Our customer builds diesel engines for cars. One ribbed belt drives the alternator and the other accessories. It stretches and wears, and the engine's uneven turning makes its tension pulse. The customer needs an automatic belt tensioner whose pulley presses on the back of the slack span. It must take up slack at once, yet not be thrown back by each peak, and nobody should have to set it.

It bolts to two tapped bosses on the engine, M10 and M8, 148.7 mm apart, the M8 boss straight below the other. The belt's centre plane lies 30.7 mm in front of the M10 boss's face and 7 mm in front of the M8 boss's. At mid-travel the pulley's centre lies about 98 mm from the M10 hole, square to the line between the holes. The belt pushes it the way that runs from M10 to M8. Spray, grit and oil mist reach everything.

The unit arrives ready to fit, with its mounting bolts held in place. A mechanic slackens it with a half-inch square drive bar.

We need 100,000 a year. The maker is an engine-parts supplier with machining, grinding, presswork and assembly lines. Foundries, forges, sintering shops, plastics and rubber moulders, wire and tube formers, heat treaters, platers and catalogue suppliers are within reach.

| Target | Limit |
|---|---|
| Belt | six-rib PK, 21.4 mm wide |
| Pulley diameter | at least 60 mm |
| Belt tension, mid-travel, 120° wrap | 250 to 400 N |
| Belt length taken up, 120° wrap | at least 30 mm |
| Peak push on pulley | 1,500 N |
| Pulley tilt at peak | at most 1° |
| Force on a 450 mm bar | at most 250 N |
| Reach in front of M10 face | at most 80 mm |
| Mass | at most 1.1 kg |
| Temperature | −30 to +100 °C |
| Pulley life | 4,000 h at 5,000 rev/min |
| Works cost | at most €15 |

## Design

**Quick one way, slow the other**

At 120° of wrap the pulley feels 1.73 times the belt tension, so 325 N in the belt means about 560 N on the pulley. The peak is 1,500 N. The tensioner has to stand up to that difference without losing its ability to follow a slackening belt.

The obvious layout is an arm on the M10 boss with a torsion spring and a friction damper. At 98 mm radius the spring gives about 55 N m. To hold the peak, friction would have to add (1,500 − 557) × 0.098 = 92 N m. That is more than the spring has, so the arm would stick when the belt goes slack. I need damping that works in one direction only, and oil with a check valve does that. So the arm turns on the M10 bolt, and a spring strut with a hydraulic chamber pushes it from the M8 boss.

The strut's eye on the arm sits 86 mm from the pivot, 48° round from the pulley. The strut then stands nearly square to that radius, with a lever of 86 mm fully out, 84 mm at mid-stroke and 80 mm fully in. An eye at 50 mm would give a shorter stroke, but the peak oil pressure on the same rod at mid-stroke would rise from about 220 to 370 bar.

The strut is 114 mm between eyes and has 20 mm of stroke. That turns the arm 13.7° and moves the pulley 23 mm, which takes up 40 mm of belt.

The spring is chrome-silicon wire, 3.6 mm thick, 21.5 mm outside, with 11.5 working coils and 89.5 mm free length. Its rate is 81,500 × 3.6⁴ / (8 × 17.9³ × 11.5) = 26 N/mm. It works from 74.4 to 54.4 mm, so it gives 390 N out, 650 N at mid-stroke and 910 N in. At the pulley that is 341, 557 and 744 N.

**The oil chamber**

The rod is 8 mm thick, an area of 50 mm². The worst pressure comes fully out, where the spring helps least: 1,500 × 98 / 85.7 = 1,716 N in the strut, less 390 N, over 50 mm² gives 265 bar. I design for 300. Fully in, the strut force itself is highest, 1,840 N.

The pressure sleeve has a 10 mm chamber and an 8 mm guide, 18 mm long. The rod runs in the guide with 0.025 mm of clearance on diameter, and that gap is the damper. When the belt slackens, a 4 mm ball lifts 0.3 mm off a 90° seat and opens 1.9 mm², six times the leak gap's 0.31 mm². The rod comes out quickly and goes in slowly. The free eye stands lowest, on the lower boss, so a channel in the cylinder's floor feeds the valve with oil and not air.

The rod's head meets a step in the sleeve at the end of the outward stroke, so the spring stays captive off the engine. The head has only 0.08 mm of clearance in the chamber, and the oil squeezed past it slows the whole outward stroke and cushions the stop. At the other end the spring seat meets the sleeve, 5.8 mm before the spring goes solid.

Sleeve, rod and valve seat are 16MnCr5, cold formed, case hardened and ground. The rod's thread stays soft. Rods are graded to match sleeves, because the clearance is finer than I want to hold on both pieces separately.

**No seal on the rod**

A lip seal on the rod would have to slide in grit for the life of the engine. I put a rubber bellows of seven folds round the spring instead, from one end fitting to the other. It holds 10 ml of ISO VG 22 oil with an air pocket, and the spring runs in oil too. The 100 °C limit settles the rubber: hydrogenated nitrile, for this and the other seals. Each cuff has a bead in a groove, squeezed about 20 % by a crimped steel ring.

The cost aim decides the strut's ends. Rod eye and cylinder are one aluminium die casting used twice, with a cup that takes either the spring seat or the sleeve's flange. One tool, one eye bush and one seal serve both ends.

**Keeping the pulley square to the belt**

A pivot boss 55 mm long standing wholly in front of the pulley would reach 99 mm from the M10 face, beyond the 80 mm allowed. So the boss passes beside the pulley, through the belt's plane. Its two PTFE-lined flanged bushes lie at the ends, with the belt and the strut between them. Fully out, the belt's and strut's peak forces leave about 1,200 N on the pivot, of which the front bush takes about 680 N: 680 / (16 × 15) = 2.8 MPa.

The bushes turn on a hardened sleeve that the M10 bolt clamps to the engine. Sleeve flange and thrust washer leave 0.3 mm of end play, so tightening can't lock the arm. The two strut eyes turn on clamped tubes in the same way.

The arm is die-cast A380. The same shape in iron would weigh about 2.6 times as much and break the mass limit, and a pressed steel arm would need a boss, a spigot and a strut pad welded on. Casting gives them all, and asks for draft and even walls. So the boss has a ring-shaped core 46 mm deep, the plate is pocketed to 6.5 mm, and an 8 mm rim on the back joins the three bosses. Only the seats, threads and square hole are cut.

The pulley is 70 × 26 mm, glass-filled polyamide moulded straight round a bought 6203 bearing, which saves a press fit. A zinc-flaked steel shield under the pulley bolt covers the side of the bearing that faces away from the arm.

Bolts, bushes, O-rings, ball and bearing are bought to standard sizes.

**Putting it together**

The spring seat is pressed and staked into the rod eye. The rod goes through the sleeve from its foot, the spring over the sleeve, and the rod is screwed into the spring seat. Retainer, valve spring, ball and valve seat follow with the foot upward. Then come the bellows, the first ring, and the cylinder, pressed on and staked. The second cuff is closed on the oil with the strut 5 mm short of fully out; further in, the bellows would be sucked onto the spring when the strut extends. Eye bushes, tubes and seals complete the strut.

The arm gets its bushes, seals and sleeve, and the thrust washer is pressed on to hold them together. A plastic cap grips the M10 bolt's thread and an O-ring grips the M8 bolt's, so both arrive in place. Pulley, shield and strut go on last.

**Against the brief**

- Fit on the engine: met, bolts 148.7 mm apart, belt plane 30.7 and 7 mm from the faces.
- Quick out, slow in: not shown. Both speeds must be worked out for cold and hot oil, then tested.
- Spray, grit and oil mist: to be tested on the seals and bellows.
- Belt and pulley diameter: met. The running face is 25.2 mm wide between its rounded edges, and 69.7 mm across at its smallest.
- Belt tension: met, 557 / 1.73 = 322 N at mid-travel. It runs from 197 N fully out to 430 N fully in.
- Belt taken up: met, 40 mm.
- Peak push of 1,500 N: to be tested on the whole arm, with 1,750 N for margin. By calculation the push bends the spigot's root with 1,500 × 6 / 425 = 21 MPa, but the pulley bolt's 30 N m adds up to about 15,000 / 148 = 101 MPa of pull, so that root must be worked out with its notch before release. The eye bushes see 1,840 / (16 × 12) = 9.6 MPa, and the chamber 265 bar, but about 320 at 1,750 N, so the sleeve must be worked out for that. Fatigue is to be tested.
- Tilt: to be tested. I estimate 0.4°.
- Bar force: met for holding the strut fully in, 910 N × 80 mm = 73 N m, or 162 N at 450 mm from the pivot and 185 N if the bar points back across it. The oil makes it a slow push, slower still when cold; the time is to be tested.
- Reach: met, 68.5 mm to the top of the pivot bolt's head.
- Mass: met, about 950 g.
- Temperature: to be tested. The oil thins as it warms, so the damping changes with it.
- Pulley life: 1,200 million turns are asked. With a 9.5 kN bearing, a steady 744 N gives (9,500 / 744)³ = 2,080 million. The real mix of peaks and the grease are to be tested.
- Cost: not costed; quotes must be set against the €15 before release. The shared casting, the moulded-on wheel and the standard bought parts serve it.
- Ready to fit: met, with both bolts held.

Two points remain. Where a belt span runs between pivot boss and strut, as it does with 120° of wrap here, slackening alone doesn't free an endless belt: the M8 bolt must also come out. Undone with the strut pushed in, it would let the eye jump with up to 910 N. So a printed sheet, not in the model yet, has to go with every tensioner and into the workshop manual: slacken the belt with the bar, lift it off a pulley, let the arm right out on the bar, and only then undo the M8 bolt. The rod's head then holds the spring, and the bolt comes out unloaded. The sheet can't stop a mechanic who skips a step, so the hazard stays open: the strut needs a guard that bars the M8 bolt until it is fully out, or the customer must be asked for a belt route clear of the strut. And the spring reaches 890 MPa fully in, 1,150 with the coil's curvature counted. That happens only at a belt change, and the spring is preset and shot peened to bear it: the usual static limit, curvature left out, is 56 % of the wire's 1,900 MPa or so, 1,060.

design.py (build123d, millimetres) builds the pieces and their assembly, and ends with product, the parts list, where each made piece names the folder of its shop programs.

FILE: design.py
"""Belt tensioner with a hydraulic strut, as it is sold: off the engine, the strut fully out.

The cap is pulled off, the pivot and the strut's free eye are bolted to the engine, and the main spring swings the pulley into the belt.
The bellows keeps the oil in, so no seal slides and the spring runs in oil. The free eye stands lowest: a ball valve there lets
the rod out quickly, and the leak gap round the rod lets it in slowly.
"""
from math import acos, atan2, degrees, radians, sqrt, tan

from build123d import *


def polar(radius, angle):
    return Vector(radius, 0).rotate(Axis.Z, angle)


BASE = (Align.CENTER, Align.CENTER, Align.MIN)

# Arm: the origin is the pivot, on the back face
PULLEY_AT, JOINT_AT, SQUARE_AT = polar(98, -63), polar(86, -15), polar(55.5, -35)
CORNERS = [(Vector(), 24.5), (PULLEY_AT, 17.5), (JOINT_AT, 12)]
PLATE, DRAFT, CORE_DRAFT, EDGE_R, BEVEL = 9.5, 1.5, 4, 2, 21
BOSS_H, BOSS_D, BOSS_FOOT_D, BLEND_R = 55, 37, 46.5, 11
BUTTRESS, BUTTRESS_H = [(Vector(-7, -8), 11), (Vector(-3, -37.5), 6.5)], 47
GUSSET_TOE, GUSSET_WAY, GUSSET_SLOPE = Vector(42.5, 0.5, PLATE), 161, 43
GUSSET_L, GUSSET_SECTION = 44, (10, 20, 83)  # foot, height and flank angle
LUG_WAY, LUG_H, LUG_FOOT, LUG_TOP = 168, 36, (41, 12), (33, 8)  # reach and width
SQUARE, SQUARE_R, SQUARE_TURN = 12.9, 0.8, 32  # for a 1/2 inch square drive, ISO 1174
PAD_H, PAD_D, PAD_FOOT_D = 14, 18, 39
POCKETS = [[(8, -26), (9, -45), (27, -76.5), (39.5, -68.5), (39, -34), (20, -18)],
           [(26, -11), (46, -24), (63, -20), (64.5, -10.5), (25.5, 8)],
           [(49.5, -68.5), (60, -75.5), (76, -42), (65.5, -31), (50, -35)]]
BLADES = [([(Vector(-4.8, -18.5), 5.4), (Vector(-3, -28), 3.4)], 42),
          ([(Vector(-3.5, -24), 2.4), (Vector(-3, -28), 2.4), (Vector(0.5, -35.5), 2.4), (Vector(0.5, -21), 2.4)], 13),
          ([(Vector(27.5, 5.5), 2.4), (Vector(30, 4.5), 2.4)], 12),
          ([(Vector(74, -13.5), 2.4), (Vector(72, -24), 2.4), (Vector(78.5, -32.5), 2.4), (JOINT_AT, 9.8)], 5),
          ([(polar(27.5, LUG_WAY), 3), (polar(31, LUG_WAY), 3)], 26)]  # plan and depth
DECK, SQUARE_WALL, BLADE_DRAFT = 6.5, 6.5, 2.2
HUB_CORE_H, HUB_RIBS = 46, (-15, 70, 130, 205)
HUB_CORE = [(13.6, 0), (21.4, 0), (16.6, HUB_CORE_H, 0.8), (14.7, HUB_CORE_H, 0.8)]
RIM_H, RIM_ROOT, RIM_OUTSIDE, RIM_INSIDE = 8, 5.5, (24.2, 15.8, 7), (21.3, 11.2, 2.2)  # stiffens the back; radii at the three corners
PAD_BOSS_D, RELIEF_H = 15, 12
PEDESTAL_CORE = [(0, 0), (12, 0), (11.5, 5, 1.5), (7, 5, 1.5), (6.4, RELIEF_H, 0.8), (0, RELIEF_H)]
PEDESTAL_D, SPIGOT_D, SPIGOT_H = 23, 16.99, 11.5  # the spigot is 17 g6, as the 6203 turns its outer ring

# Pivot
PIVOT_BUSH, BUSH_FLANGE = (16, 18, 17), (24, 1)  # ISO 3547 flanged bush
BUSH_R, BUSH_LEAD = 1, 1.5  # the ISO 3547 radius under the flange, and the seat's chamfer that clears it
PIVOT_SEAL, RECESS_D, RECESS_H = (24, 1.5), 27.8, 3.5
END_PLAY, SLEEVE_BORE, SLEEVE_FLANGE_T = 0.15, 10.5, 3
WASHER_D, WASHER_BORE, WASHER_T = 27, 15.9, 2.5
CAP_D, CAP_NECK_D, CAP_SKIRT, CAP_CONE, CAP_H, CAP_WALL = 28, 16, 9.5, 6.5, 31, 1.4
CAP_RIBS, CAP_RIB_R, CAP_GRIP_D, CAP_LEAD = 3, 1.3, 9.7, 2  # the ribs grip an M10 6g thread

# Pulley
WHEEL_D, WHEEL_W, WHEEL_Z, WHEEL_RIM = 70, 26, 25, 2.8  # for a 6PK belt
RIBS, RIB_T, RIB_DROP = 26, 0.9, 1.5
HUB_D, HUB_LIP_D, HUB_LIP, WEB = 46, 37, 1.5, 2
BEARING_BORE, BEARING_D, BEARING_W, INNER_RING_D = 17, 40, 12, 24.4  # 6203
SHIELD_D, SHIELD_T, SHIELD_DEPTH, SHIELD_HOLE = 54.5, 1, 6, 10.5
SHIELD_LIP_R = SHIELD_D / 2 - SHIELD_T
SHIELD_DISH = [(13.1, 0, 3), (16.6, SHIELD_DEPTH, 2), (SHIELD_LIP_R, SHIELD_DEPTH, 1.5)]
SEAT_Z = WHEEL_Z - BEARING_W / 2

# Hexagon flange bolts, DIN 6921: thread, pitch, across flats, flange, head height
M8, M10 = (8, 1.25, 13, 18, 8.1), (10, 1.5, 15, 22.3, 9.2)
PIVOT_BOLT_L, PULLEY_BOLT_L, STRUT_BOLT_L, MOUNTING_BOLT_L = 85, 25, 35, 30

# Strut: sizes along it run from the centre of each fitting's own eye
STRUT_L, STRUT_WAY, STROKE = 114, -37, 20
EYE_W, EYE_T, PIN_X, PIN_Y = 25, 12, 12, 8
EYE_BUSH = (16, 18, EYE_T)  # ISO 3547 wrapped bush
TUBE_L, TUBE_BORE, TUBE_EDGE, KEEPER, KEEPER_ROOM = 18, 8.4, 0.2, (7.5, 1.5), (10.4, 2)
COLLAR_D, COLLAR_T = 20, 2.5  # the joint tube's foot, let into the arm
EYE_SEAL_D, EYE_SEAL_H = 24, (TUBE_L - EYE_T) / 2
FLANGE_D, FLANGE_X, FLOOR_X, LIP_X = 30.8, 15.5, 17.3, 22.5  # a cup under each ring
GROOVE_D, GROOVE_X, GROOVE_W = 29.4, 17.5, 3.5  # for the cuff's bead
CHANNEL_L, CHANNEL_W, CHANNEL_H = 26.4, 3, 1  # leads the oil under the valve
STAKES, STAKE_W, STAKE_T = 6, 4, 0.8
RING_D, RING_L, RING_T, RING_R, RING_HOLE, RING_CRIMP = 35, 9.6, 0.6, 2.2, 28.4, 0.4
FOLDS, FOLD_PITCH, FOLD_D, ROOT_D, FOLD_WALL = 7, 7.8, 33, 26.4, 1.2
MARKS, MARK_D, MARK_H = 3, 2, 0.25  # round marks on each fold, staggered from one to the next
RING_SQUEEZE, BEAD_SQUEEZE, LIP_SQUEEZE = 0.05, 0.55, 0.5  # outside and inside a cuff, and on an eye seal's lip
SPRING_D, SPRING_WIRE, SPRING_COILS, SPRING_FREE = 21.5, 3.6, 11.5, 89.5  # 390 to 910 N, and 650 N at mid-stroke
SEAT_D, SEAT_T, PILOT_D, PILOT_L = 24, 2.5, 14, 6  # the steel seat at each end of the spring
BARREL_D, CHAMBER_D, CHAMBER_L, GUIDE_D = 13, 10, 32.5, 12
PLUNGER_D, LEAK_GAP, HEAD_L, CUSHION_GAP, SLOT = 8, 0.025, 4, 0.08, (1.6, 1.2)
TIP, TIP_L, NECK_D, NECK_L, RUN_OUT = (6, 1), 8, 5.35, 1.3, 2  # M6
VALVE_D, VALVE_T, PASSAGE_D, VALVE_MOUTH_D, BALL_D, BALL_LIFT = 11, 3, 2.2, 3.4, 4, 0.3  # a 90 degree seat
RETAINER_D, RETAINER_T, CAGE_D, DIMPLE_H, PORT_D, PORT_Z = 10.8, 0.4, 5.4, 0.6, 1.8, 2.4
VALVE_SPRING_D, VALVE_WIRE, VALVE_COILS, VALVE_FREE = 3.6, 0.2, 2.5, 2.3  # opens at 0.15 bar
PRESS, STEEL_PRESS, RUN = 0.05, 0.03, 0.04  # interference in aluminium and in steel, and running play
CHAMFER, ROOT_R = 0.4, 0.5  # lead-ins, and the root of a steel flange

STRUT_Z = PAD_H + TUBE_L / 2
THRUST = BUSH_FLANGE[1] + END_PLAY
SLEEVE_Z = -THRUST - WASHER_T
SLEEVE_L = BOSS_H - RECESS_H + THRUST + SLEEVE_FLANGE_T - SLEEVE_Z
SPRING_X = FLOOR_X + SEAT_T
SPRING_L = STRUT_L - 2 * SPRING_X
CUFF_X = FLANGE_X + 1
BELLOWS_L = STRUT_L - 2 * CUFF_X
SHOULDER_X = STRUT_L - SPRING_X - PILOT_L
PRESSURE_SLEEVE_L = SHOULDER_X - STROKE - FLOOR_X
PLUNGER_X = FLOOR_X + CHAMBER_L - HEAD_L
ROD_L = SHOULDER_X - PLUNGER_X
BALL_Z = VALVE_T - VALVE_MOUTH_D / 2 + BALL_D / sqrt(2)
CAGE_Z = BALL_Z + BALL_D / 2 + BALL_LIFT + DIMPLE_H
CAGE_H = CAGE_Z + RETAINER_T - VALVE_T
VALVE_SPRING_Z = BALL_Z + sqrt(BALL_D ** 2 - (VALVE_SPRING_D - 2 * VALVE_WIRE) ** 2) / 2
VALVE_SPRING_L = CAGE_Z - VALVE_SPRING_Z


def hull(circles):
    """The outline round circles that are listed anticlockwise."""
    pairs = list(zip(circles, circles[1:] + circles[:1]))
    outward = [(b - a).normalized().rotate(Axis.Z, -degrees(acos((ra - rb) / (b - a).length))) for (a, ra), (b, rb) in pairs]
    with BuildSketch() as outline:
        with BuildLine():
            for ((a, ra), (b, rb)), way, next_way in zip(pairs, outward, outward[1:] + outward[:1]):
                side = Line(a + way * ra, b + way * rb)
                TangentArc(side @ 1, b + next_way * rb, tangent=side % 1)
        make_face()
    return outline.sketch


def turned(*profile):
    """A solid of revolution about Z through (radius, z) or (radius, z, corner radius)."""
    with BuildPart() as body:
        with BuildSketch(Plane.XZ) as section:
            with BuildLine():
                Polyline([p[:2] for p in profile], close=True)
            make_face()
            for r, z, corner in (p for p in profile if len(p) == 3):
                fillet(section.vertices().sort_by_distance((r, z))[0], corner)
        revolve(axis=Axis.Z)
    return body.part


def tube(bore, outside, length, edge=0):
    with BuildPart() as body:
        Cylinder(outside / 2, length, align=BASE)
        if edge:
            chamfer(body.edges().filter_by(GeomType.CIRCLE), edge)
        Hole(bore / 2)
    return body.part


def arm_cores():
    """The hollows in the back that keep the arm's walls even."""
    with BuildPart() as cores:
        pockets = [([(Vector(corner), 3) for corner in corners], PLATE - DECK, CORE_DRAFT) for corners in POCKETS]
        for plan, depth, draft in pockets + [(*blade, BLADE_DRAFT) for blade in BLADES]:
            with BuildPart() as core:
                extrude(hull(plan), depth, taper=draft)
                fillet(core.edges().group_by(Axis.Z)[-1], 1)
        with BuildSketch():
            with Locations(SQUARE_AT):
                RectangleRounded(SQUARE + 2 * SQUARE_WALL, SQUARE + 2 * SQUARE_WALL, 4, rotation=SQUARE_TURN)
        extrude(amount=PLATE, taper=-CORE_DRAFT, mode=Mode.SUBTRACT)
        with Locations(PULLEY_AT):
            add(turned(*PEDESTAL_CORE))
        with BuildPart() as ring:
            add(turned(*HUB_CORE))
            for way in HUB_RIBS:
                with BuildSketch(Plane.YZ.rotated((0, 0, way))):
                    Polygon((-1, 0), (1, 0), (2, HUB_CORE_H), (-2, HUB_CORE_H), align=None)
                extrude(amount=BOSS_FOOT_D / 2, mode=Mode.SUBTRACT)
            fillet(ring.edges().filter_by(lambda e: e.bounding_box().size.Z > HUB_CORE_H / 2 and e.geom_type != GeomType.LINE), 0.7)
    return cores.part


def make_arm():
    with BuildPart() as arm:
        # Pivot boss and the buttress toward the pulley, blended into the plate
        Cone(BOSS_FOOT_D / 2, BOSS_D / 2, BOSS_H, align=BASE)
        extrude(hull(BUTTRESS), BUTTRESS_H, taper=4)
        fillet(arm.edges(Select.NEW).sort_by(Axis.X)[-1], BLEND_R + 1)
        Box(250, 250, PLATE, align=BASE)
        deck = arm.faces().filter_by(Plane.XY).sort_by(Axis.Z)[1]
        fillet(deck.inner_wires()[0].edges(), BLEND_R)
        # Gusset toward the strut
        uphill = polar(1, GUSSET_WAY) + Vector(0, 0, tan(radians(GUSSET_SLOPE)))
        with BuildSketch(Plane(GUSSET_TOE - uphill, x_dir=polar(1, GUSSET_WAY + 90), z_dir=uphill)) as section:
            Trapezoid(*GUSSET_SECTION, align=(Align.CENTER, Align.MAX))
            fillet(section.vertices().group_by(Axis.Y)[-1], 2.2)
        extrude(amount=GUSSET_L)
        fillet(arm.edges(Select.NEW).filter_by(lambda e: e.center().Z > PLATE - 1), 3)
        # Strut pad, then the outline
        with Locations(JOINT_AT):
            add(turned((0, PLATE), (PAD_FOOT_D / 2, PLATE), (PAD_FOOT_D / 2 - 3, PAD_H - 1.2, 4), (PAD_D / 2, PAD_H), (0, PAD_H)))
        extrude(hull(CORNERS), BOSS_H, taper=DRAFT, mode=Mode.INTERSECT)
        fillet(arm.edges(Select.NEW).filter_by(lambda e: e.center().Z > PLATE - 1), EDGE_R)
        # Bevel on the edge under the strut
        edge = min(hull(CORNERS).edges().filter_by(GeomType.LINE), key=lambda e: e.length)
        with Locations(Plane(edge.center() + (0, 0, 2), x_dir=edge % 0)):
            Box(100, 10, 20, rotation=(-BEVEL, 0, 0), align=(Align.CENTER, Align.MAX, Align.MIN), mode=Mode.SUBTRACT)
        fillet(arm.edges(Select.NEW).filter_by(lambda e: e.center().Z > PLATE - 1), EDGE_R)
        with Locations(JOINT_AT):
            Cone(COLLAR_D / 2 + 1.8, COLLAR_D / 2 + 1.4, PAD_H - 0.6, align=BASE)  # keeps a wall round the joint tube's collar
        # Lug beside the pivot
        with BuildPart() as lug:
            for z, (reach, width) in ((0, LUG_FOOT), (LUG_H, LUG_TOP)):
                with BuildSketch(Plane.XY.offset(z).rotated((0, 0, LUG_WAY))):
                    RectangleRounded(reach, width, 3, align=(Align.MIN, Align.CENTER))
            loft()
            fillet(lug.edges().group_by(Axis.Z)[-1], 1)
        fillet(arm.edges(Select.NEW).filter_by(lambda e: e.center().Z > 0.1), 1.5)
        # Pedestal and spigot for the bearing
        with Locations(PULLEY_AT + (0, 0, PLATE)):
            Cone(PEDESTAL_D / 2 + 0.6, PEDESTAL_D / 2, SEAT_Z - PLATE, align=BASE)
            fillet(arm.edges(Select.LAST).filter_by(GeomType.CIRCLE).sort_by(Axis.Z)[0], 3)
            Cylinder(SPIGOT_D / 2, SEAT_Z + SPIGOT_H - PLATE, align=BASE)
            chamfer(arm.edges(Select.LAST).sort_by(Axis.Z)[-1], CHAMFER)
            Hole(M10[0] / 2)
        # Hollows in the back, and a rim that joins the three bosses
        add(arm_cores(), mode=Mode.SUBTRACT)
        with BuildPart():
            for radii, draft, mode in ((RIM_OUTSIDE, DRAFT, Mode.ADD), (RIM_INSIDE, -DRAFT, Mode.SUBTRACT)):
                plan = hull([(corner, r) for (corner, _), r in zip(CORNERS, radii)])
                extrude(Pos(0, 0, RIM_ROOT) * plan, -RIM_ROOT - RIM_H, taper=draft, mode=mode)
            with Locations(JOINT_AT + (0, 0, -RIM_H)):
                Cone(PAD_BOSS_D / 2 - 0.4, PAD_BOSS_D / 2, RIM_ROOT + RIM_H, align=BASE)
        with Locations(JOINT_AT + (0, 0, PAD_H)):
            CounterBoreHole(M8[0] / 2, COLLAR_D / 2, COLLAR_T, PAD_H + RIM_H)
        # Pivot bore, chamfered at each end for the bush's flange, and the recess for the front seal
        bore, floor = PIVOT_BUSH[1] / 2, BOSS_H - RECESS_H
        add(turned((0, 0), (bore + BUSH_LEAD, 0), (bore, BUSH_LEAD), (bore, floor - BUSH_LEAD), (bore + BUSH_LEAD, floor), (RECESS_D / 2, floor),
                   (RECESS_D / 2, BOSS_H), (0, BOSS_H)), mode=Mode.SUBTRACT)
        with BuildSketch():
            with Locations(SQUARE_AT):
                RectangleRounded(SQUARE, SQUARE, SQUARE_R, rotation=SQUARE_TURN)
        extrude(amount=PLATE, mode=Mode.SUBTRACT)
    return arm.part


def make_pivot_sleeve():
    """Its flange bears on the engine. With the washer that is pressed on its other end, it stays in the arm without the bolt."""
    pin, flange, under = (PIVOT_BUSH[0] - RUN) / 2, WASHER_D / 2, SLEEVE_L - SLEEVE_FLANGE_T
    with BuildPart() as sleeve:
        add(turned((0, 0), (pin - CHAMFER, 0), (pin, CHAMFER), (pin, under, ROOT_R), (flange, under), (flange, SLEEVE_L - CHAMFER), (flange - CHAMFER, SLEEVE_L), (0, SLEEVE_L)))
        Hole(SLEEVE_BORE / 2)
    return sleeve.part


def make_thrust_washer():
    return tube(WASHER_BORE, WASHER_D, WASHER_T)


def make_cap():
    skirt, neck, shoulder = CAP_D / 2, CAP_NECK_D / 2, CAP_SKIRT + CAP_CONE
    with BuildPart() as cap:
        add(turned((skirt, 0), (skirt - 0.2, CAP_SKIRT), (neck + 0.1, shoulder), (neck - 0.2, CAP_H), (neck - CAP_WALL - 0.2, CAP_H),
                   (neck - CAP_WALL, shoulder - 0.4), (skirt - CAP_WALL - 0.1, CAP_SKIRT - 0.6), (skirt - CAP_WALL + 0.1, 0)))
        # Ribs grip the bolt's thread, after a lead-in
        with PolarLocations(CAP_GRIP_D / 2 + CAP_RIB_R, CAP_RIBS):
            add(turned((0, shoulder), (CAP_RIB_R - 0.5, shoulder), (CAP_RIB_R, shoulder + CAP_LEAD), (CAP_RIB_R + 0.15, CAP_H), (0, CAP_H)))
    return cap.part


def make_wheel():
    half, hub_half, rim = WHEEL_W / 2, BEARING_W / 2 + HUB_LIP, WHEEL_D / 2 - WHEEL_RIM
    with BuildPart() as wheel:
        add(turned((BEARING_D / 2, 0), (WHEEL_D / 2, 0), (WHEEL_D / 2 - 0.13, half, 0.4), (rim + 0.1, half), (rim - 0.1, WEB / 2, 0.8),
                   (HUB_D / 2, WEB / 2, 0.8), (HUB_D / 2 - 0.15, hub_half), (HUB_LIP_D / 2 + 0.1, hub_half), (HUB_LIP_D / 2, BEARING_W / 2), (BEARING_D / 2, BEARING_W / 2)))
        with BuildPart(mode=Mode.PRIVATE) as rib:
            with BuildSketch(Plane.YZ):
                Trapezoid(RIB_T + 0.25, half, 89.4, align=(Align.CENTER, Align.MIN))
            extrude(amount=WHEEL_D / 2)
            add(turned((HUB_D / 2 - 1, 0), (rim + 1, 0), (rim + 1, half - RIB_DROP), (HUB_D / 2 - 1, hub_half - 1)), mode=Mode.INTERSECT)
        with PolarLocations(0, RIBS):
            add(rib.part)
        mirror(about=Plane.XY)
    return wheel.part


def make_inner_ring():
    return tube(BEARING_BORE, INNER_RING_D, BEARING_W)


def make_outer_ring():  # with its balls and seals
    inside, land, outside = INNER_RING_D / 2 + 0.25, BEARING_D / 2 - 2.5, BEARING_D / 2
    return turned((inside, 0.3), (land, 0.3), (land, 0), (outside, 0), (outside, BEARING_W), (land, BEARING_W), (land, BEARING_W - 0.3), (inside, BEARING_W - 0.3))


def pressing(thickness, *line):
    """A round pressing. The line is its lower face, through (radius, z) and (radius, z, corner radius)."""
    with BuildPart() as shell:
        with BuildSketch(Plane.XZ):
            with BuildLine():
                FilletPolyline([p[:2] for p in line], radius=[p[2] for p in line[1:-1]])
                offset(amount=thickness, side=Side.LEFT)
            make_face()
        revolve(axis=Axis.Z)
    return shell.part


def make_shield():
    return pressing(SHIELD_T, (SHIELD_HOLE / 2, 0), *SHIELD_DISH, (SHIELD_LIP_R, SHIELD_DEPTH - 1.8))


def make_bolt(size, length):
    d, pitch, flats, flange, height = size
    with BuildPart() as bolt:
        with BuildSketch():
            RegularPolygon(flats / 2, 6, major_radius=False)
        extrude(amount=height)
        add(turned((0, 0), (flats, 0), (flats, height - flats / 2 * tan(radians(30))), (flats / 2 - 0.1, height), (0, height)), mode=Mode.INTERSECT)
        add(turned((0, -length), (d / 2 - pitch / 2, -length), (d / 2, pitch / 2 - length), (d / 2, 0), (flange / 2, 0), (flange / 2, d / 7, 0.5), (flats / 2 - 0.5, d / 3), (0, d / 3)))
        with Locations((0, 0, -length)):
            Cone(d / 4, d / 8, 0.4, align=BASE, mode=Mode.SUBTRACT)
    return bolt.part


def make_bush(size):
    bore, outside, length = size
    return tube(bore, outside + PRESS, length, 0.3)


def make_pivot_bush():
    """Its lined flange takes the arm's thrust."""
    with BuildPart() as bush:
        add(make_bush(PIVOT_BUSH))
        add(tube(PIVOT_BUSH[0], *BUSH_FLANGE))
        fillet(bush.edges(Select.NEW).sort_by(SortBy.LENGTH)[-1], BUSH_R)
        fillet(bush.edges().group_by(Axis.Z)[0].sort_by(SortBy.RADIUS)[0], BUSH_R + BUSH_FLANGE[1])
    return bush.part


def make_o_ring(bore, cord):
    with BuildPart() as ring:
        Torus((bore + cord) / 2, cord / 2)
    return ring.part

def fitting_blank():
    """Both ends of the strut are this casting: an eye, and a cup along +X that holds a spring seat inside and a cuff outside."""
    outside, groove = FLANGE_D / 2, GROOVE_D / 2
    with BuildPart() as end:
        with BuildSketch():
            Circle(EYE_W / 2)
            Rectangle(FLOOR_X - 1, EYE_W, align=(Align.MIN, Align.CENTER))
        extrude(amount=EYE_T / 2, taper=DRAFT)
        fillet(end.faces().sort_by(Axis.Z)[-1].edges().sort_by(Axis.X)[:-1], 0.8)
        mirror(about=Plane.XY)
        add(turned((0, FLANGE_X - 0.7), (outside, FLANGE_X, 0.5), (outside, GROOVE_X), (groove, GROOVE_X), (groove, GROOVE_X + GROOVE_W), (outside, GROOVE_X + GROOVE_W),
                   (outside, LIP_X - 0.2, 0.8), (SEAT_D / 2, LIP_X), (SEAT_D / 2, FLOOR_X), (0, FLOOR_X)), rotation=(0, 90, 0))
        fillet(end.edges(Select.NEW), 0.5)
        with BuildSketch(Plane.YZ.offset(FLOOR_X - CHANNEL_H)):
            RectangleRounded(CHANNEL_L, CHANNEL_W, 1)
        extrude(amount=LIP_X, taper=-2, mode=Mode.SUBTRACT)
        Hole(EYE_BUSH[1] / 2)
        chamfer(end.edges(Select.LAST).filter_by(GeomType.CIRCLE), CHAMFER)
        for side in (-1, 1):
            with Locations((PIN_X, side * PIN_Y, EYE_T / 2)):
                Hole(1.8, 0.2)  # ejector seat
            with Locations((PIN_X, side * PIN_Y, -EYE_T / 2)):
                Cone(2.3, 1.6, EYE_T - 3, align=BASE, mode=Mode.SUBTRACT)  # cores out the thick corner
    return end.part


def make_fitting():
    """The cup's lip is staked down over the spring seat."""
    height = (LIP_X - SPRING_X) / 2
    with BuildPart() as end:
        add(fitting_blank())
        with Locations(Plane.YZ.offset(SPRING_X)):
            with PolarLocations(SEAT_D / 2, STAKES, start_angle=180 / STAKES):
                Box(2 * STAKE_T, STAKE_W, height, align=BASE)
                with Locations((0, 0, height)):
                    Box(2 * STAKE_T, STAKE_W, height, align=BASE, mode=Mode.SUBTRACT)
    return end.part


def make_eye_tube():
    with BuildPart() as pin:
        add(tube(TUBE_BORE, EYE_BUSH[0] - RUN, TUBE_L, TUBE_EDGE))
        with Locations((0, 0, TUBE_L)):
            Hole(KEEPER_ROOM[0] / 2, KEEPER_ROOM[1])
    return pin.part


def make_joint_tube():
    """Its collar spreads the bolt's load on the arm, and takes the strut's force in shear."""
    with BuildPart() as pin:
        add(tube(TUBE_BORE, EYE_BUSH[0] - RUN, COLLAR_T + TUBE_L, CHAMFER))
        add(tube(TUBE_BORE, COLLAR_D - RUN, COLLAR_T, CHAMFER))
        fillet(pin.edges(Select.NEW).sort_by(SortBy.LENGTH)[-1], ROOT_R)
    return pin.part


def make_eye_seal():
    """Stretched on the tube; its outer lip presses on the eye's face, which is z = 0."""
    bore, outside, top = EYE_BUSH[0] / 2 - 0.3, EYE_SEAL_D / 2, EYE_SEAL_H
    return turned((bore, 0.3), (outside - 3, 0.3), (outside - 2.5, 1), (outside - 1.6, 1), (outside - 1.1, -LIP_SQUEEZE), (outside - 0.2, -LIP_SQUEEZE),
                  (outside, top - 0.3, 0.5), (bore + 1.4, top - 0.3), (bore + 1, top), (bore, top))


def make_clamp_ring():
    """Pushed over the cuff, and its edge crimped in behind the cup's lip."""
    return pressing(RING_T, (RING_HOLE / 2, 0), (RING_D / 2, 0, RING_R), (RING_D / 2, RING_L - 1.5, 2), (RING_D / 2 - RING_CRIMP, RING_L - 0.1))


def make_bellows():
    crest, root, cuff = FOLD_D / 2 - FOLD_WALL, ROOT_D / 2 - FOLD_WALL, RING_D / 2 - RING_T + RING_SQUEEZE - FOLD_WALL
    flank, last = crest - 0.45 * (crest - root), FOLDS / 2 * FOLD_PITCH
    end, bead, middle = BELLOWS_L / 2, GROOVE_D / 2 - BEAD_SQUEEZE, STRUT_L / 2 - GROOVE_X - GROOVE_W / 2
    wave = [(r, (k + part) * FOLD_PITCH) for k in range(FOLDS // 2 + 1) for r, part in ((flank, 0.225), (root, 0.5), (flank, 0.775), (crest, 1))]
    with BuildPart() as bellows:
        with BuildSketch(Plane.XZ):
            with BuildLine():
                arc = TangentArc((crest, 0), wave[0], tangent=(0, 1))
                for point in wave[1:-2] + [((root + cuff) / 2, last + 2.2), (cuff, last + 4.4)]:
                    arc = TangentArc(arc @ 1, point, tangent=arc % 1)
                Line(arc @ 1, (cuff, end))
                offset(amount=FOLD_WALL, side=Side.RIGHT)
            make_face()
        revolve(axis=Axis.Z)
        add(turned((cuff + 0.5, middle - 1.9), (cuff + 0.5, middle + 1.9), (bead, middle + 1), (bead, middle - 1)))  # seals in the cup's groove
        for k in range(FOLDS // 2 + 1):
            with Locations((0, 0, k * FOLD_PITCH)), PolarLocations(FOLD_D / 2 - 0.5, MARKS, start_angle=k * 180 / MARKS - 90):
                Cylinder(MARK_D / 2, 0.5 + MARK_H, rotation=(0, 90, 0), align=BASE)
        mirror(about=Plane.XY)
    return bellows.part.translate((0, 0, end), transform=True)


def make_main_spring():
    return tube(SPRING_D - 2 * SPRING_WIRE, SPRING_D, SPRING_L)


def make_valve_spring():
    return tube(VALVE_SPRING_D - 2 * VALVE_WIRE, VALVE_SPRING_D, VALVE_SPRING_L)


def make_pressure_sleeve():
    """Its flange seats the main spring, and the step between chamber and guide ends the outward stroke."""
    seat, top = (SEAT_D + PRESS) / 2, PRESSURE_SLEEVE_L
    with BuildPart() as sleeve:
        add(turned((0, 0), (seat - CHAMFER, 0), (seat, CHAMFER), (seat, SEAT_T), (PILOT_D / 2, SEAT_T, ROOT_R), (PILOT_D / 2, SEAT_T + PILOT_L - 1.5), (BARREL_D / 2, SEAT_T + PILOT_L),
                   (BARREL_D / 2, CHAMBER_L + 1), (GUIDE_D / 2, CHAMBER_L + 3), (GUIDE_D / 2, top - CHAMFER), (GUIDE_D / 2 - CHAMFER, top), (0, top)))
        for d, depth in ((VALVE_D, VALVE_T + RETAINER_T), (CHAMBER_D, CHAMBER_L), (PLUNGER_D, top)):
            Cylinder(d / 2, depth, align=BASE, mode=Mode.SUBTRACT)
        chamfer(sleeve.edges(Select.LAST).sort_by(Axis.Z)[0], CHAMFER)
    return sleeve.part


def make_plunger_rod():
    """Its head holds the main spring against the sleeve's step, and squeezes out the oil above it, which cushions that stop."""
    head, shank, tip, end = (CHAMBER_D - CUSHION_GAP) / 2, (PLUNGER_D - LEAK_GAP) / 2, TIP[0] / 2, ROD_L + TIP_L
    with BuildPart() as rod:
        add(turned((0, 0), (head - CHAMFER, 0), (head, CHAMFER), (head, HEAD_L), (shank, HEAD_L, 0.3), (shank, ROD_L), (NECK_D / 2, ROD_L), (NECK_D / 2, ROD_L + NECK_L),
                   (tip, ROD_L + NECK_L), (tip, end), (0, end)))
        Box(CHAMBER_D, *SLOT, align=BASE, mode=Mode.SUBTRACT)  # for the driver that screws it into the spring seat
    return rod.part


def make_spring_seat():
    """A flanged nut on the rod. Its face meets the sleeve at the end of the inward stroke."""
    seat, top = (SEAT_D + PRESS) / 2, SEAT_T + PILOT_L
    with BuildPart() as nut:
        add(turned((0, 0), (seat - CHAMFER, 0), (seat, CHAMFER), (seat, SEAT_T), (PILOT_D / 2, SEAT_T, ROOT_R), (PILOT_D / 2, top - 1.5), (BARREL_D / 2, top), (0, top)))
        with Locations((0, 0, top)):
            CounterBoreHole(TIP[0] / 2, TIP[0] / 2 + 0.1, RUN_OUT)
    return nut.part


def make_valve_seat():
    with BuildPart() as seat:
        Cylinder((VALVE_D + STEEL_PRESS) / 2, VALVE_T, align=BASE)
        chamfer(seat.edges().sort_by(Axis.Z)[-1], TUBE_EDGE)
        with Locations((0, 0, VALVE_T)):
            CounterSinkHole(PASSAGE_D / 2, VALVE_MOUTH_D / 2, counter_sink_angle=90)
    return seat.part


def make_ball():
    with BuildPart() as ball:
        Sphere(BALL_D / 2)
    return ball.part


def cage(brim):
    return pressing(RETAINER_T, (0, DIMPLE_H), (0.5, DIMPLE_H, 0.5), (1.3, 0, 0.8), (CAGE_D / 2, 0, 0.8), (CAGE_D / 2, CAGE_H - RETAINER_T, 0.6), (brim / 2, CAGE_H - RETAINER_T))


def make_retainer():
    """A cage for ball and spring, whose dimple limits the lift. The valve seat clamps its brim."""
    with BuildPart() as retainer:
        add(cage(RETAINER_D))
        with Locations(Plane.YZ.shift_origin((0, 0, PORT_Z))):
            Hole(PORT_D / 2)
    return retainer.part


# Places
ARM = Pos(0, 0, M10[4] - SLEEVE_Z)
PULLEY = ARM * Pos(PULLEY_AT)
ROD_EYE = ARM * Pos(JOINT_AT + (0, 0, STRUT_Z)) * Rot(0, 0, STRUT_WAY)
FREE_EYE = ROD_EYE * Pos(STRUT_L, 0, 0) * Rot(0, 0, 180)
FLIP = Rot(180, 0, 0)
CAP_TURN, WHEEL_TURN, BOLT_TURN, BELLOWS_TURN = 18, 13, 25, 96
SWING = [-16.3, 119.8]  # until the clamp ring meets the plate
MOUNT_WAY = 70  # the way that the extended strut points on the engine


def along(x, eye=FREE_EYE):
    """A place on the strut's axis, x from an eye, with Z toward the other eye."""
    return eye * Pos(x, 0, 0) * Rot(0, 90, 0)


def up(z, base=ARM):
    return base * Pos(0, 0, z)


def fitted(turn):
    """The joints with the free eye on its engine bolt, when the belt has pushed the arm back by an angle."""
    reach = JOINT_AT + polar(STRUT_L, MOUNT_WAY) - JOINT_AT.rotate(Axis.Z, turn)
    way = degrees(atan2(reach.Y, reach.X))
    return {"pivot": turn, "swing": way - turn - STRUT_WAY, "stroke": max(STRUT_L - reach.length, 0), "free eye": MOUNT_WAY - way}


if __name__ == "__main__":
    pivot_bush, pivot_seal = make_pivot_bush(), make_o_ring(*PIVOT_SEAL)
    eye_bush, eye_seal, clamp_ring = make_bush(EYE_BUSH), make_eye_seal(), make_clamp_ring()
    eyes, hub_faces = (ROD_EYE, FREE_EYE), (ARM, up(BOSS_H - RECESS_H) * FLIP)
    assembly = Compound(children=[
        ARM * make_arm(),  # Arm-1
        *[up(-BUSH_FLANGE[1], face) * pivot_bush for face in hub_faces],  # Pivot bush
        *[up(-THRUST / 2, face) * pivot_seal for face in hub_faces],  # Pivot seal
        up(SLEEVE_Z) * make_pivot_sleeve(),  # Pivot sleeve-1
        up(SLEEVE_Z) * make_thrust_washer(),  # Thrust washer-1
        up(SLEEVE_Z) * FLIP * make_bolt(M10, PIVOT_BOLT_L),  # Pivot bolt-1
        up(SLEEVE_Z + SLEEVE_L) * Rot(0, 0, CAP_TURN) * make_cap(),  # Pivot cap-1
        up(SEAT_Z, PULLEY) * make_inner_ring(),  # Bearing inner ring-1
        up(SEAT_Z, PULLEY) * make_outer_ring(),  # Bearing outer ring-1
        up(WHEEL_Z, PULLEY) * Rot(0, 0, WHEEL_TURN) * FLIP * make_wheel(),  # Wheel-1
        up(SEAT_Z + BEARING_W, PULLEY) * make_shield(),  # Dust shield-1
        up(SEAT_Z + BEARING_W + SHIELD_T, PULLEY) * make_bolt(M10, PULLEY_BOLT_L),  # Pulley bolt-1
        ROD_EYE * make_fitting(),  # Rod eye-1
        FREE_EYE * make_fitting(),  # Cylinder-1
        *[up(-EYE_T / 2, eye) * eye_bush for eye in eyes],  # Eye bush
        up(-TUBE_L / 2, FREE_EYE) * make_eye_tube(),  # Eye tube-1
        up(-TUBE_L / 2 - COLLAR_T, ROD_EYE) * make_joint_tube(),  # Joint tube-1
        *[up(EYE_T / 2, eye * side) * eye_seal for eye in eyes for side in (Pos(), FLIP)],  # Eye seal
        up(TUBE_L / 2, ROD_EYE) * Rot(0, 0, BOLT_TURN) * make_bolt(M8, STRUT_BOLT_L),  # Strut bolt-1
        up(TUBE_L / 2, FREE_EYE * FLIP) * make_bolt(M8, MOUNTING_BOLT_L),  # Mounting bolt-1
        up(TUBE_L / 2 - KEEPER[1] / 2, FREE_EYE) * make_o_ring(*KEEPER),  # Bolt keeper-1
        along(CUFF_X) * Rot(0, 0, BELLOWS_TURN) * make_bellows(),  # Bellows-1
        *[along(FLANGE_X - RING_T, eye) * clamp_ring for eye in eyes],  # Clamp ring
        along(SPRING_X, ROD_EYE) * make_main_spring(),  # Main spring-1
        along(FLOOR_X) * make_pressure_sleeve(),  # Pressure sleeve-1
        along(PLUNGER_X) * make_plunger_rod(),  # Plunger rod-1
        along(FLOOR_X, ROD_EYE) * make_spring_seat(),  # Spring seat-1
        along(FLOOR_X) * make_valve_seat(),  # Valve seat-1
        along(FLOOR_X + BALL_Z) * make_ball(),  # Valve ball-1
        along(FLOOR_X + VALVE_SPRING_Z) * make_valve_spring(),  # Valve spring-1
        along(FLOOR_X + VALVE_T + CAGE_H) * FLIP * make_retainer(),  # Valve retainer-1
    ])

    def at(place):
        return list(place.position)

    def thread(size, start, end):
        return [{"male": True, "d": size[0], "pitch": size[1], "from": [0, 0, start], "to": [0, 0, end]}]

    Z, DOWN = [0, 0, 1], [0, 0, -1]
    OUT, IN = list(polar(-1, STRUT_WAY)), list(polar(1, STRUT_WAY))  # the rod's way out of the cylinder, and in
    BELT = list(PULLEY_AT.normalized().rotate(Axis.Z, 90))  # the way that the belt pushes the pulley
    bolt = {"material": "bolt steel 23MnB4", "finish": "zinc steel"}
    nitrile = {"material": "rubber NBR", "finish": "black rubber"}  # hydrogenated nitrile, for 120 C
    hardened = {"material": "case-hardening steel 16MnCr5", "finish": "steel"}
    die_cast = {"material": "aluminium A380", "finish": "aluminium"}
    product = {
        "name": "Belt tensioner with hydraulic strut",
        "yearly": 100000,
        "part_of": "car engine's accessory belt drive",
        "stands": False,
        "mounted": ["Pivot bolt-1", "Pivot sleeve-1"],  # once fitted, the engine also holds the mounting bolt and its eye tube
        "pieces": {
            "Arm": {"folder": "arm", **die_cast},
            "Rod eye": {"folder": "fitting", "set": True, **die_cast},
            "Cylinder": {"folder": "fitting", "set": True, **die_cast},  # the cylinder's foot, with the free eye
            "Pivot sleeve": {"folder": "pivot_sleeve", **hardened},
            "Eye tube": {"folder": "eye_tube", **hardened},
            "Joint tube": {"folder": "joint_tube", **hardened},
            "Valve seat": {"folder": "valve_seat", **hardened},
            "Pressure sleeve": {"folder": "pressure_sleeve", **hardened},
            "Plunger rod": {"folder": "plunger_rod", "threads": thread(TIP, ROD_L + NECK_L, ROD_L + TIP_L), **hardened},
            "Spring seat": {"folder": "spring_seat", "threads": [{**thread(TIP, 0, SEAT_T + PILOT_L - RUN_OUT)[0], "male": False}], "material": "bolt steel 23MnB4", "finish": "steel"},
            "Thrust washer": {"folder": "thrust_washer", "material": "stainless steel 430", "finish": "steel"},
            "Dust shield": {"folder": "dust_shield", "material": "steel DC01", "finish": "#ccd7d9 zinc flake"},
            "Clamp ring": {"folder": "clamp_ring", "material": "steel DC01", "finish": "black paint", "set": True},
            "Valve retainer": {"folder": "valve_retainer", "material": "steel DC01", "finish": "steel"},
            "Pivot cap": {"folder": "pivot_cap", "material": "PP", "finish": "black plastic", "flexible": True},  # its neck springs out between the ribs
            "Wheel": {"folder": "wheel", "material": "PA6-GF30", "finish": "black plastic"},
            "Bellows": {"folder": "bellows", **nitrile},
            "Eye seal": {"folder": "eye_seal", **nitrile},
            "Main spring": {"folder": "main_spring", "material": "spring steel", "finish": "blackened steel"},  # chrome-silicon wire, shot peened and preset
            "Valve spring": {"folder": "valve_spring", "material": "spring steel", "finish": "steel"},
            "Pivot bolt": {"bought": "hexagon flange bolt DIN 6921 M10x85 10.9, with locking patch", "threads": thread(M10, 26 - PIVOT_BOLT_L, -PIVOT_BOLT_L), "hosted": True, **bolt},
            "Pulley bolt": {"bought": "hexagon flange bolt DIN 6921 M10x25 10.9, with locking patch", "threads": thread(M10, 0, -PULLEY_BOLT_L), **bolt},  # 30 N m
            "Strut bolt": {"bought": "hexagon flange bolt DIN 6921 M8x35 10.9, with locking patch", "threads": thread(M8, 22 - STRUT_BOLT_L, -STRUT_BOLT_L), **bolt},  # 25 N m
            "Mounting bolt": {"bought": "hexagon flange bolt DIN 6921 M8x30 10.9, with locking patch", "threads": thread(M8, 22 - MOUNTING_BOLT_L, -MOUNTING_BOLT_L), "hosted": True, **bolt},
            "Bearing inner ring": {"bought": "sealed ball bearing 6203-2RS C3, greased", "material": "bearing steel 100Cr6", "finish": "steel"},
            "Bearing outer ring": {"bought": "sealed ball bearing 6203-2RS C3, greased", "material": "bearing steel 100Cr6", "finish": "steel"},
            "Pivot bush": {"bought": "PTFE-lined flanged bush ISO 3547 16x18x17", "material": "steel, PTFE-lined", "finish": "steel"},
            "Eye bush": {"bought": "PTFE-lined wrapped bush ISO 3547 16x18x12", "material": "steel, PTFE-lined", "finish": "steel"},
            "Pivot seal": {"bought": "ORING 24x1.5", **nitrile},
            "Bolt keeper": {"bought": "ORING 7.5x1.5", **nitrile},
            "Valve ball": {"bought": "BALL 4"},
        },
        "bodies": {  # the two springs and the bellows reach from one body to another, and are listed with one of them
            "pivot pin": ["Pivot bolt-1", "Pivot sleeve-1", "Thrust washer-1", "Pivot cap-1"],
            "arm": ["Arm-1", "Pivot bush-1", "Pivot bush-2", "Pivot seal-1", "Pivot seal-2", "Bearing inner ring-1", "Dust shield-1", "Pulley bolt-1",
                    "Joint tube-1", "Eye seal-1", "Eye seal-2", "Strut bolt-1"],
            "pulley": ["Wheel-1", "Bearing outer ring-1"],
            "rod": ["Rod eye-1", "Eye bush-1", "Clamp ring-1", "Spring seat-1", "Plunger rod-1", "Main spring-1", "Bellows-1"],
            "cylinder": ["Cylinder-1", "Eye bush-2", "Clamp ring-2", "Pressure sleeve-1", "Valve seat-1", "Valve retainer-1", "Valve spring-1"],
            "ball": ["Valve ball-1"],
            "mounting pin": ["Eye tube-1", "Eye seal-3", "Eye seal-4", "Mounting bolt-1", "Bolt keeper-1"],
        },
        "joins": [
            ["Pivot cap-1", "Pivot bolt-1", "press"], ["Thrust washer-1", "Pivot sleeve-1", "press"], ["Pivot bush-1", "Arm-1", "press"], ["Pivot bush-2", "Arm-1", "press"],
            ["Wheel-1", "Bearing outer ring-1", "overmould"],
            ["Eye seal-1", "Joint tube-1", "press"], ["Eye seal-2", "Joint tube-1", "press"], ["Eye seal-3", "Eye tube-1", "press"], ["Eye seal-4", "Eye tube-1", "press"],
            ["Bolt keeper-1", "Mounting bolt-1", "press"], ["Bolt keeper-1", "Eye tube-1", "press"],
            ["Eye bush-1", "Rod eye-1", "press"], ["Spring seat-1", "Rod eye-1", "press"], ["Rod eye-1", "Spring seat-1", "stake"],
            ["Eye bush-2", "Cylinder-1", "press"], ["Pressure sleeve-1", "Cylinder-1", "press"], ["Cylinder-1", "Pressure sleeve-1", "stake"],
            ["Valve seat-1", "Pressure sleeve-1", "press"],
            ["Bellows-1", "Rod eye-1", "press"], ["Clamp ring-1", "Bellows-1", "crimp"],  # the other cuff is held to the cylinder in the same way
        ],
        "joints": [
            # All round as sold; on the engine the strut ties the pivot to the stroke and leaves it 14 degrees
            {"name": "pivot", "type": "hinge", "on": "pivot pin", "moves": "arm", "at": at(ARM), "axis": Z},
            {"name": "spin", "type": "hinge", "on": "arm", "moves": "pulley", "at": at(up(WHEEL_Z, PULLEY)), "axis": Z},
            {"name": "swing", "type": "hinge", "on": "arm", "moves": "rod", "at": at(ROD_EYE), "axis": Z, "range": SWING},
            # Until both eyes are bolted, only the bellows and the spring's friction keep the round rod from turning
            {"name": "stroke", "type": "slide", "on": "rod", "moves": "cylinder", "at": at(along(FLOOR_X + CHAMBER_L)), "axis": OUT, "range": [0, STROKE]},
            {"name": "valve", "type": "slide", "on": "cylinder", "moves": "ball", "at": at(along(FLOOR_X + BALL_Z)), "axis": OUT, "range": [0, BALL_LIFT], "holds_by": "load"},
            {"name": "free eye", "type": "hinge", "on": "cylinder", "moves": "mounting pin", "at": at(FREE_EYE), "axis": Z},
        ],
        "stops": [
            *[{"joint": "swing", "at": end, "between": ["Clamp ring-1", "Arm-1"]} for end in SWING],
            {"joint": "stroke", "at": 0, "between": ["Plunger rod-1", "Pressure sleeve-1"]},
            {"joint": "stroke", "at": STROKE, "between": ["Spring seat-1", "Pressure sleeve-1"]},
            {"joint": "valve", "at": 0, "between": ["Valve ball-1", "Valve seat-1"]},
            {"joint": "valve", "at": BALL_LIFT, "between": ["Valve ball-1", "Valve retainer-1"]},
        ],
        "springs": [
            {"copy": "Main spring-1", "from": ["rod", at(along(SPRING_X, ROD_EYE))], "to": ["cylinder", at(along(SPRING_X))]},
            {"copy": "Valve spring-1", "from": ["ball", at(along(FLOOR_X + VALVE_SPRING_Z))], "to": ["cylinder", at(along(FLOOR_X + CAGE_Z))]},
            {"copy": "Bellows-1", "from": ["cylinder", at(along(CUFF_X))], "to": ["rod", at(along(CUFF_X, ROD_EYE))]},  # it folds like a soft spring
        ],
        "order": [
            {"put": ["Arm-1"]},
            {"put": ["Pivot bush-1"], "from": DOWN, "travel": 25},
            {"put": ["Pivot bush-2"], "from": Z, "travel": 25},
            {"put": ["Pivot seal-1"], "from": DOWN, "travel": 12},
            {"put": ["Pivot seal-2"], "from": Z, "travel": 6},
            {"put": ["Pivot sleeve-1"], "from": Z, "travel": 62},  # greased, like the eye tubes
            {"put": ["Thrust washer-1"], "from": DOWN, "travel": 12},  # pressed flush with the sleeve's end
            {"put": ["Pivot bolt-1"], "from": DOWN, "travel": 90},
            {"put": ["Pivot cap-1"], "from": Z, "travel": 30},
            # The wheel is moulded round the bearing, not pushed on
            {"group": "pulley", "steps": [{"put": ["Bearing inner ring-1", "Bearing outer ring-1"]}, {"put": ["Wheel-1"], "from": Z, "travel": 25}]},
            {"put": ["@pulley"], "from": Z, "travel": 30},
            {"put": ["Dust shield-1"], "from": Z, "travel": 15},
            {"put": ["Pulley bolt-1"], "from": Z, "travel": 35},
            {"group": "rod end", "steps": [{"put": ["Spring seat-1"]}, {"put": ["Rod eye-1"], "from": OUT, "travel": 10}]},
            {"group": "joint pin", "steps": [{"put": ["Joint tube-1"]}, {"put": ["Eye seal-2"], "from": Z, "travel": 20}]},

            {"group": "strut", "steps": [
                {"put": ["Pressure sleeve-1"]},
                {"put": ["Plunger rod-1"], "from": IN, "travel": 80},
                {"put": ["Main spring-1"], "from": OUT, "travel": 78},
                {"put": ["@rod end"], "from": OUT, "travel": 12},  # pressed down on the spring; the rod is screwed in through the sleeve's foot, 7 N m with threadlocker
                {"put": ["Valve retainer-1"], "from": IN, "travel": 10},  # the valve is laid in with the foot upward
                {"put": ["Valve spring-1"], "from": IN, "travel": 10},
                {"put": ["Valve ball-1"], "from": IN, "travel": 10},
                {"put": ["Valve seat-1"], "from": IN, "travel": 6},
                {"put": ["Bellows-1"], "from": IN, "travel": 85},
                {"put": ["Clamp ring-1"], "from": OUT, "travel": 40},
                {"put": ["Cylinder-1"], "from": IN, "travel": 10},  # pressed against the inward stop, and staked by a split punch while the cuff is held back
                {"put": ["Clamp ring-2"], "from": IN, "travel": 40},  # with the strut 5 mm short of fully out, on 10 ml of ISO VG 22 hydraulic oil, which is left out
                {"put": ["Eye bush-1", "Eye bush-2"], "from": Z, "travel": 15},
                {"put": ["@joint pin"], "from": DOWN, "travel": 22},
                {"put": ["Eye tube-1"], "from": Z, "travel": 20},
                {"put": ["Eye seal-1", "Eye seal-3"], "from": Z, "travel": 6},
                {"put": ["Eye seal-4"], "from": DOWN, "travel": 6},
                {"put": ["Mounting bolt-1"], "from": DOWN, "travel": 35},
                {"put": ["Bolt keeper-1"], "from": Z, "travel": 16}]},
            {"put": ["@strut"], "from": Z, "travel": 30},
            {"put": ["Strut bolt-1"], "from": Z, "travel": 35},
        ],
        "spec": {
            "size": [227, 147, 100],
            "grams": 950,
            "mates": [["Pivot bolt-1", "M10"], ["Mounting bolt-1", "M8"]],
            "loads": [{"in": "Pressure sleeve-1", "bar": 300}, {"on": "Wheel-1", "newtons": 1750, "way": BELT}],
            # Suction opens the valve and the 300 bar shut it; the leak gap is always open
            "flows": [{"of": "oil", "bar": 300, "in": at(along(LIP_X + 1) * Pos(0, 13, 0)), "out": at(along(PLUNGER_X - 8)),
                       "open": {"valve": BALL_LIFT}, "shut": {"valve": 0}}],
        },
        "carries": [{"on": ["Wheel-1"], "newtons": 550, "way": BELT}],
        "show": [
            {"move": fitted(0), "seconds": 1.5},
            {"move": fitted(13.5), "seconds": 1.2},
            {"move": {**fitted(7), "valve": BALL_LIFT, "spin": 180}, "seconds": 0.6},
            {"move": {**fitted(10), "valve": 0, "spin": 720}, "seconds": 1.2, "steady": True},
            {"move": {**fitted(4), "valve": BALL_LIFT, "spin": 990}, "seconds": 0.6, "steady": True},
            {"move": {**fitted(7), "valve": 0, "spin": 1440}, "seconds": 1, "steady": True},
        ],
    }
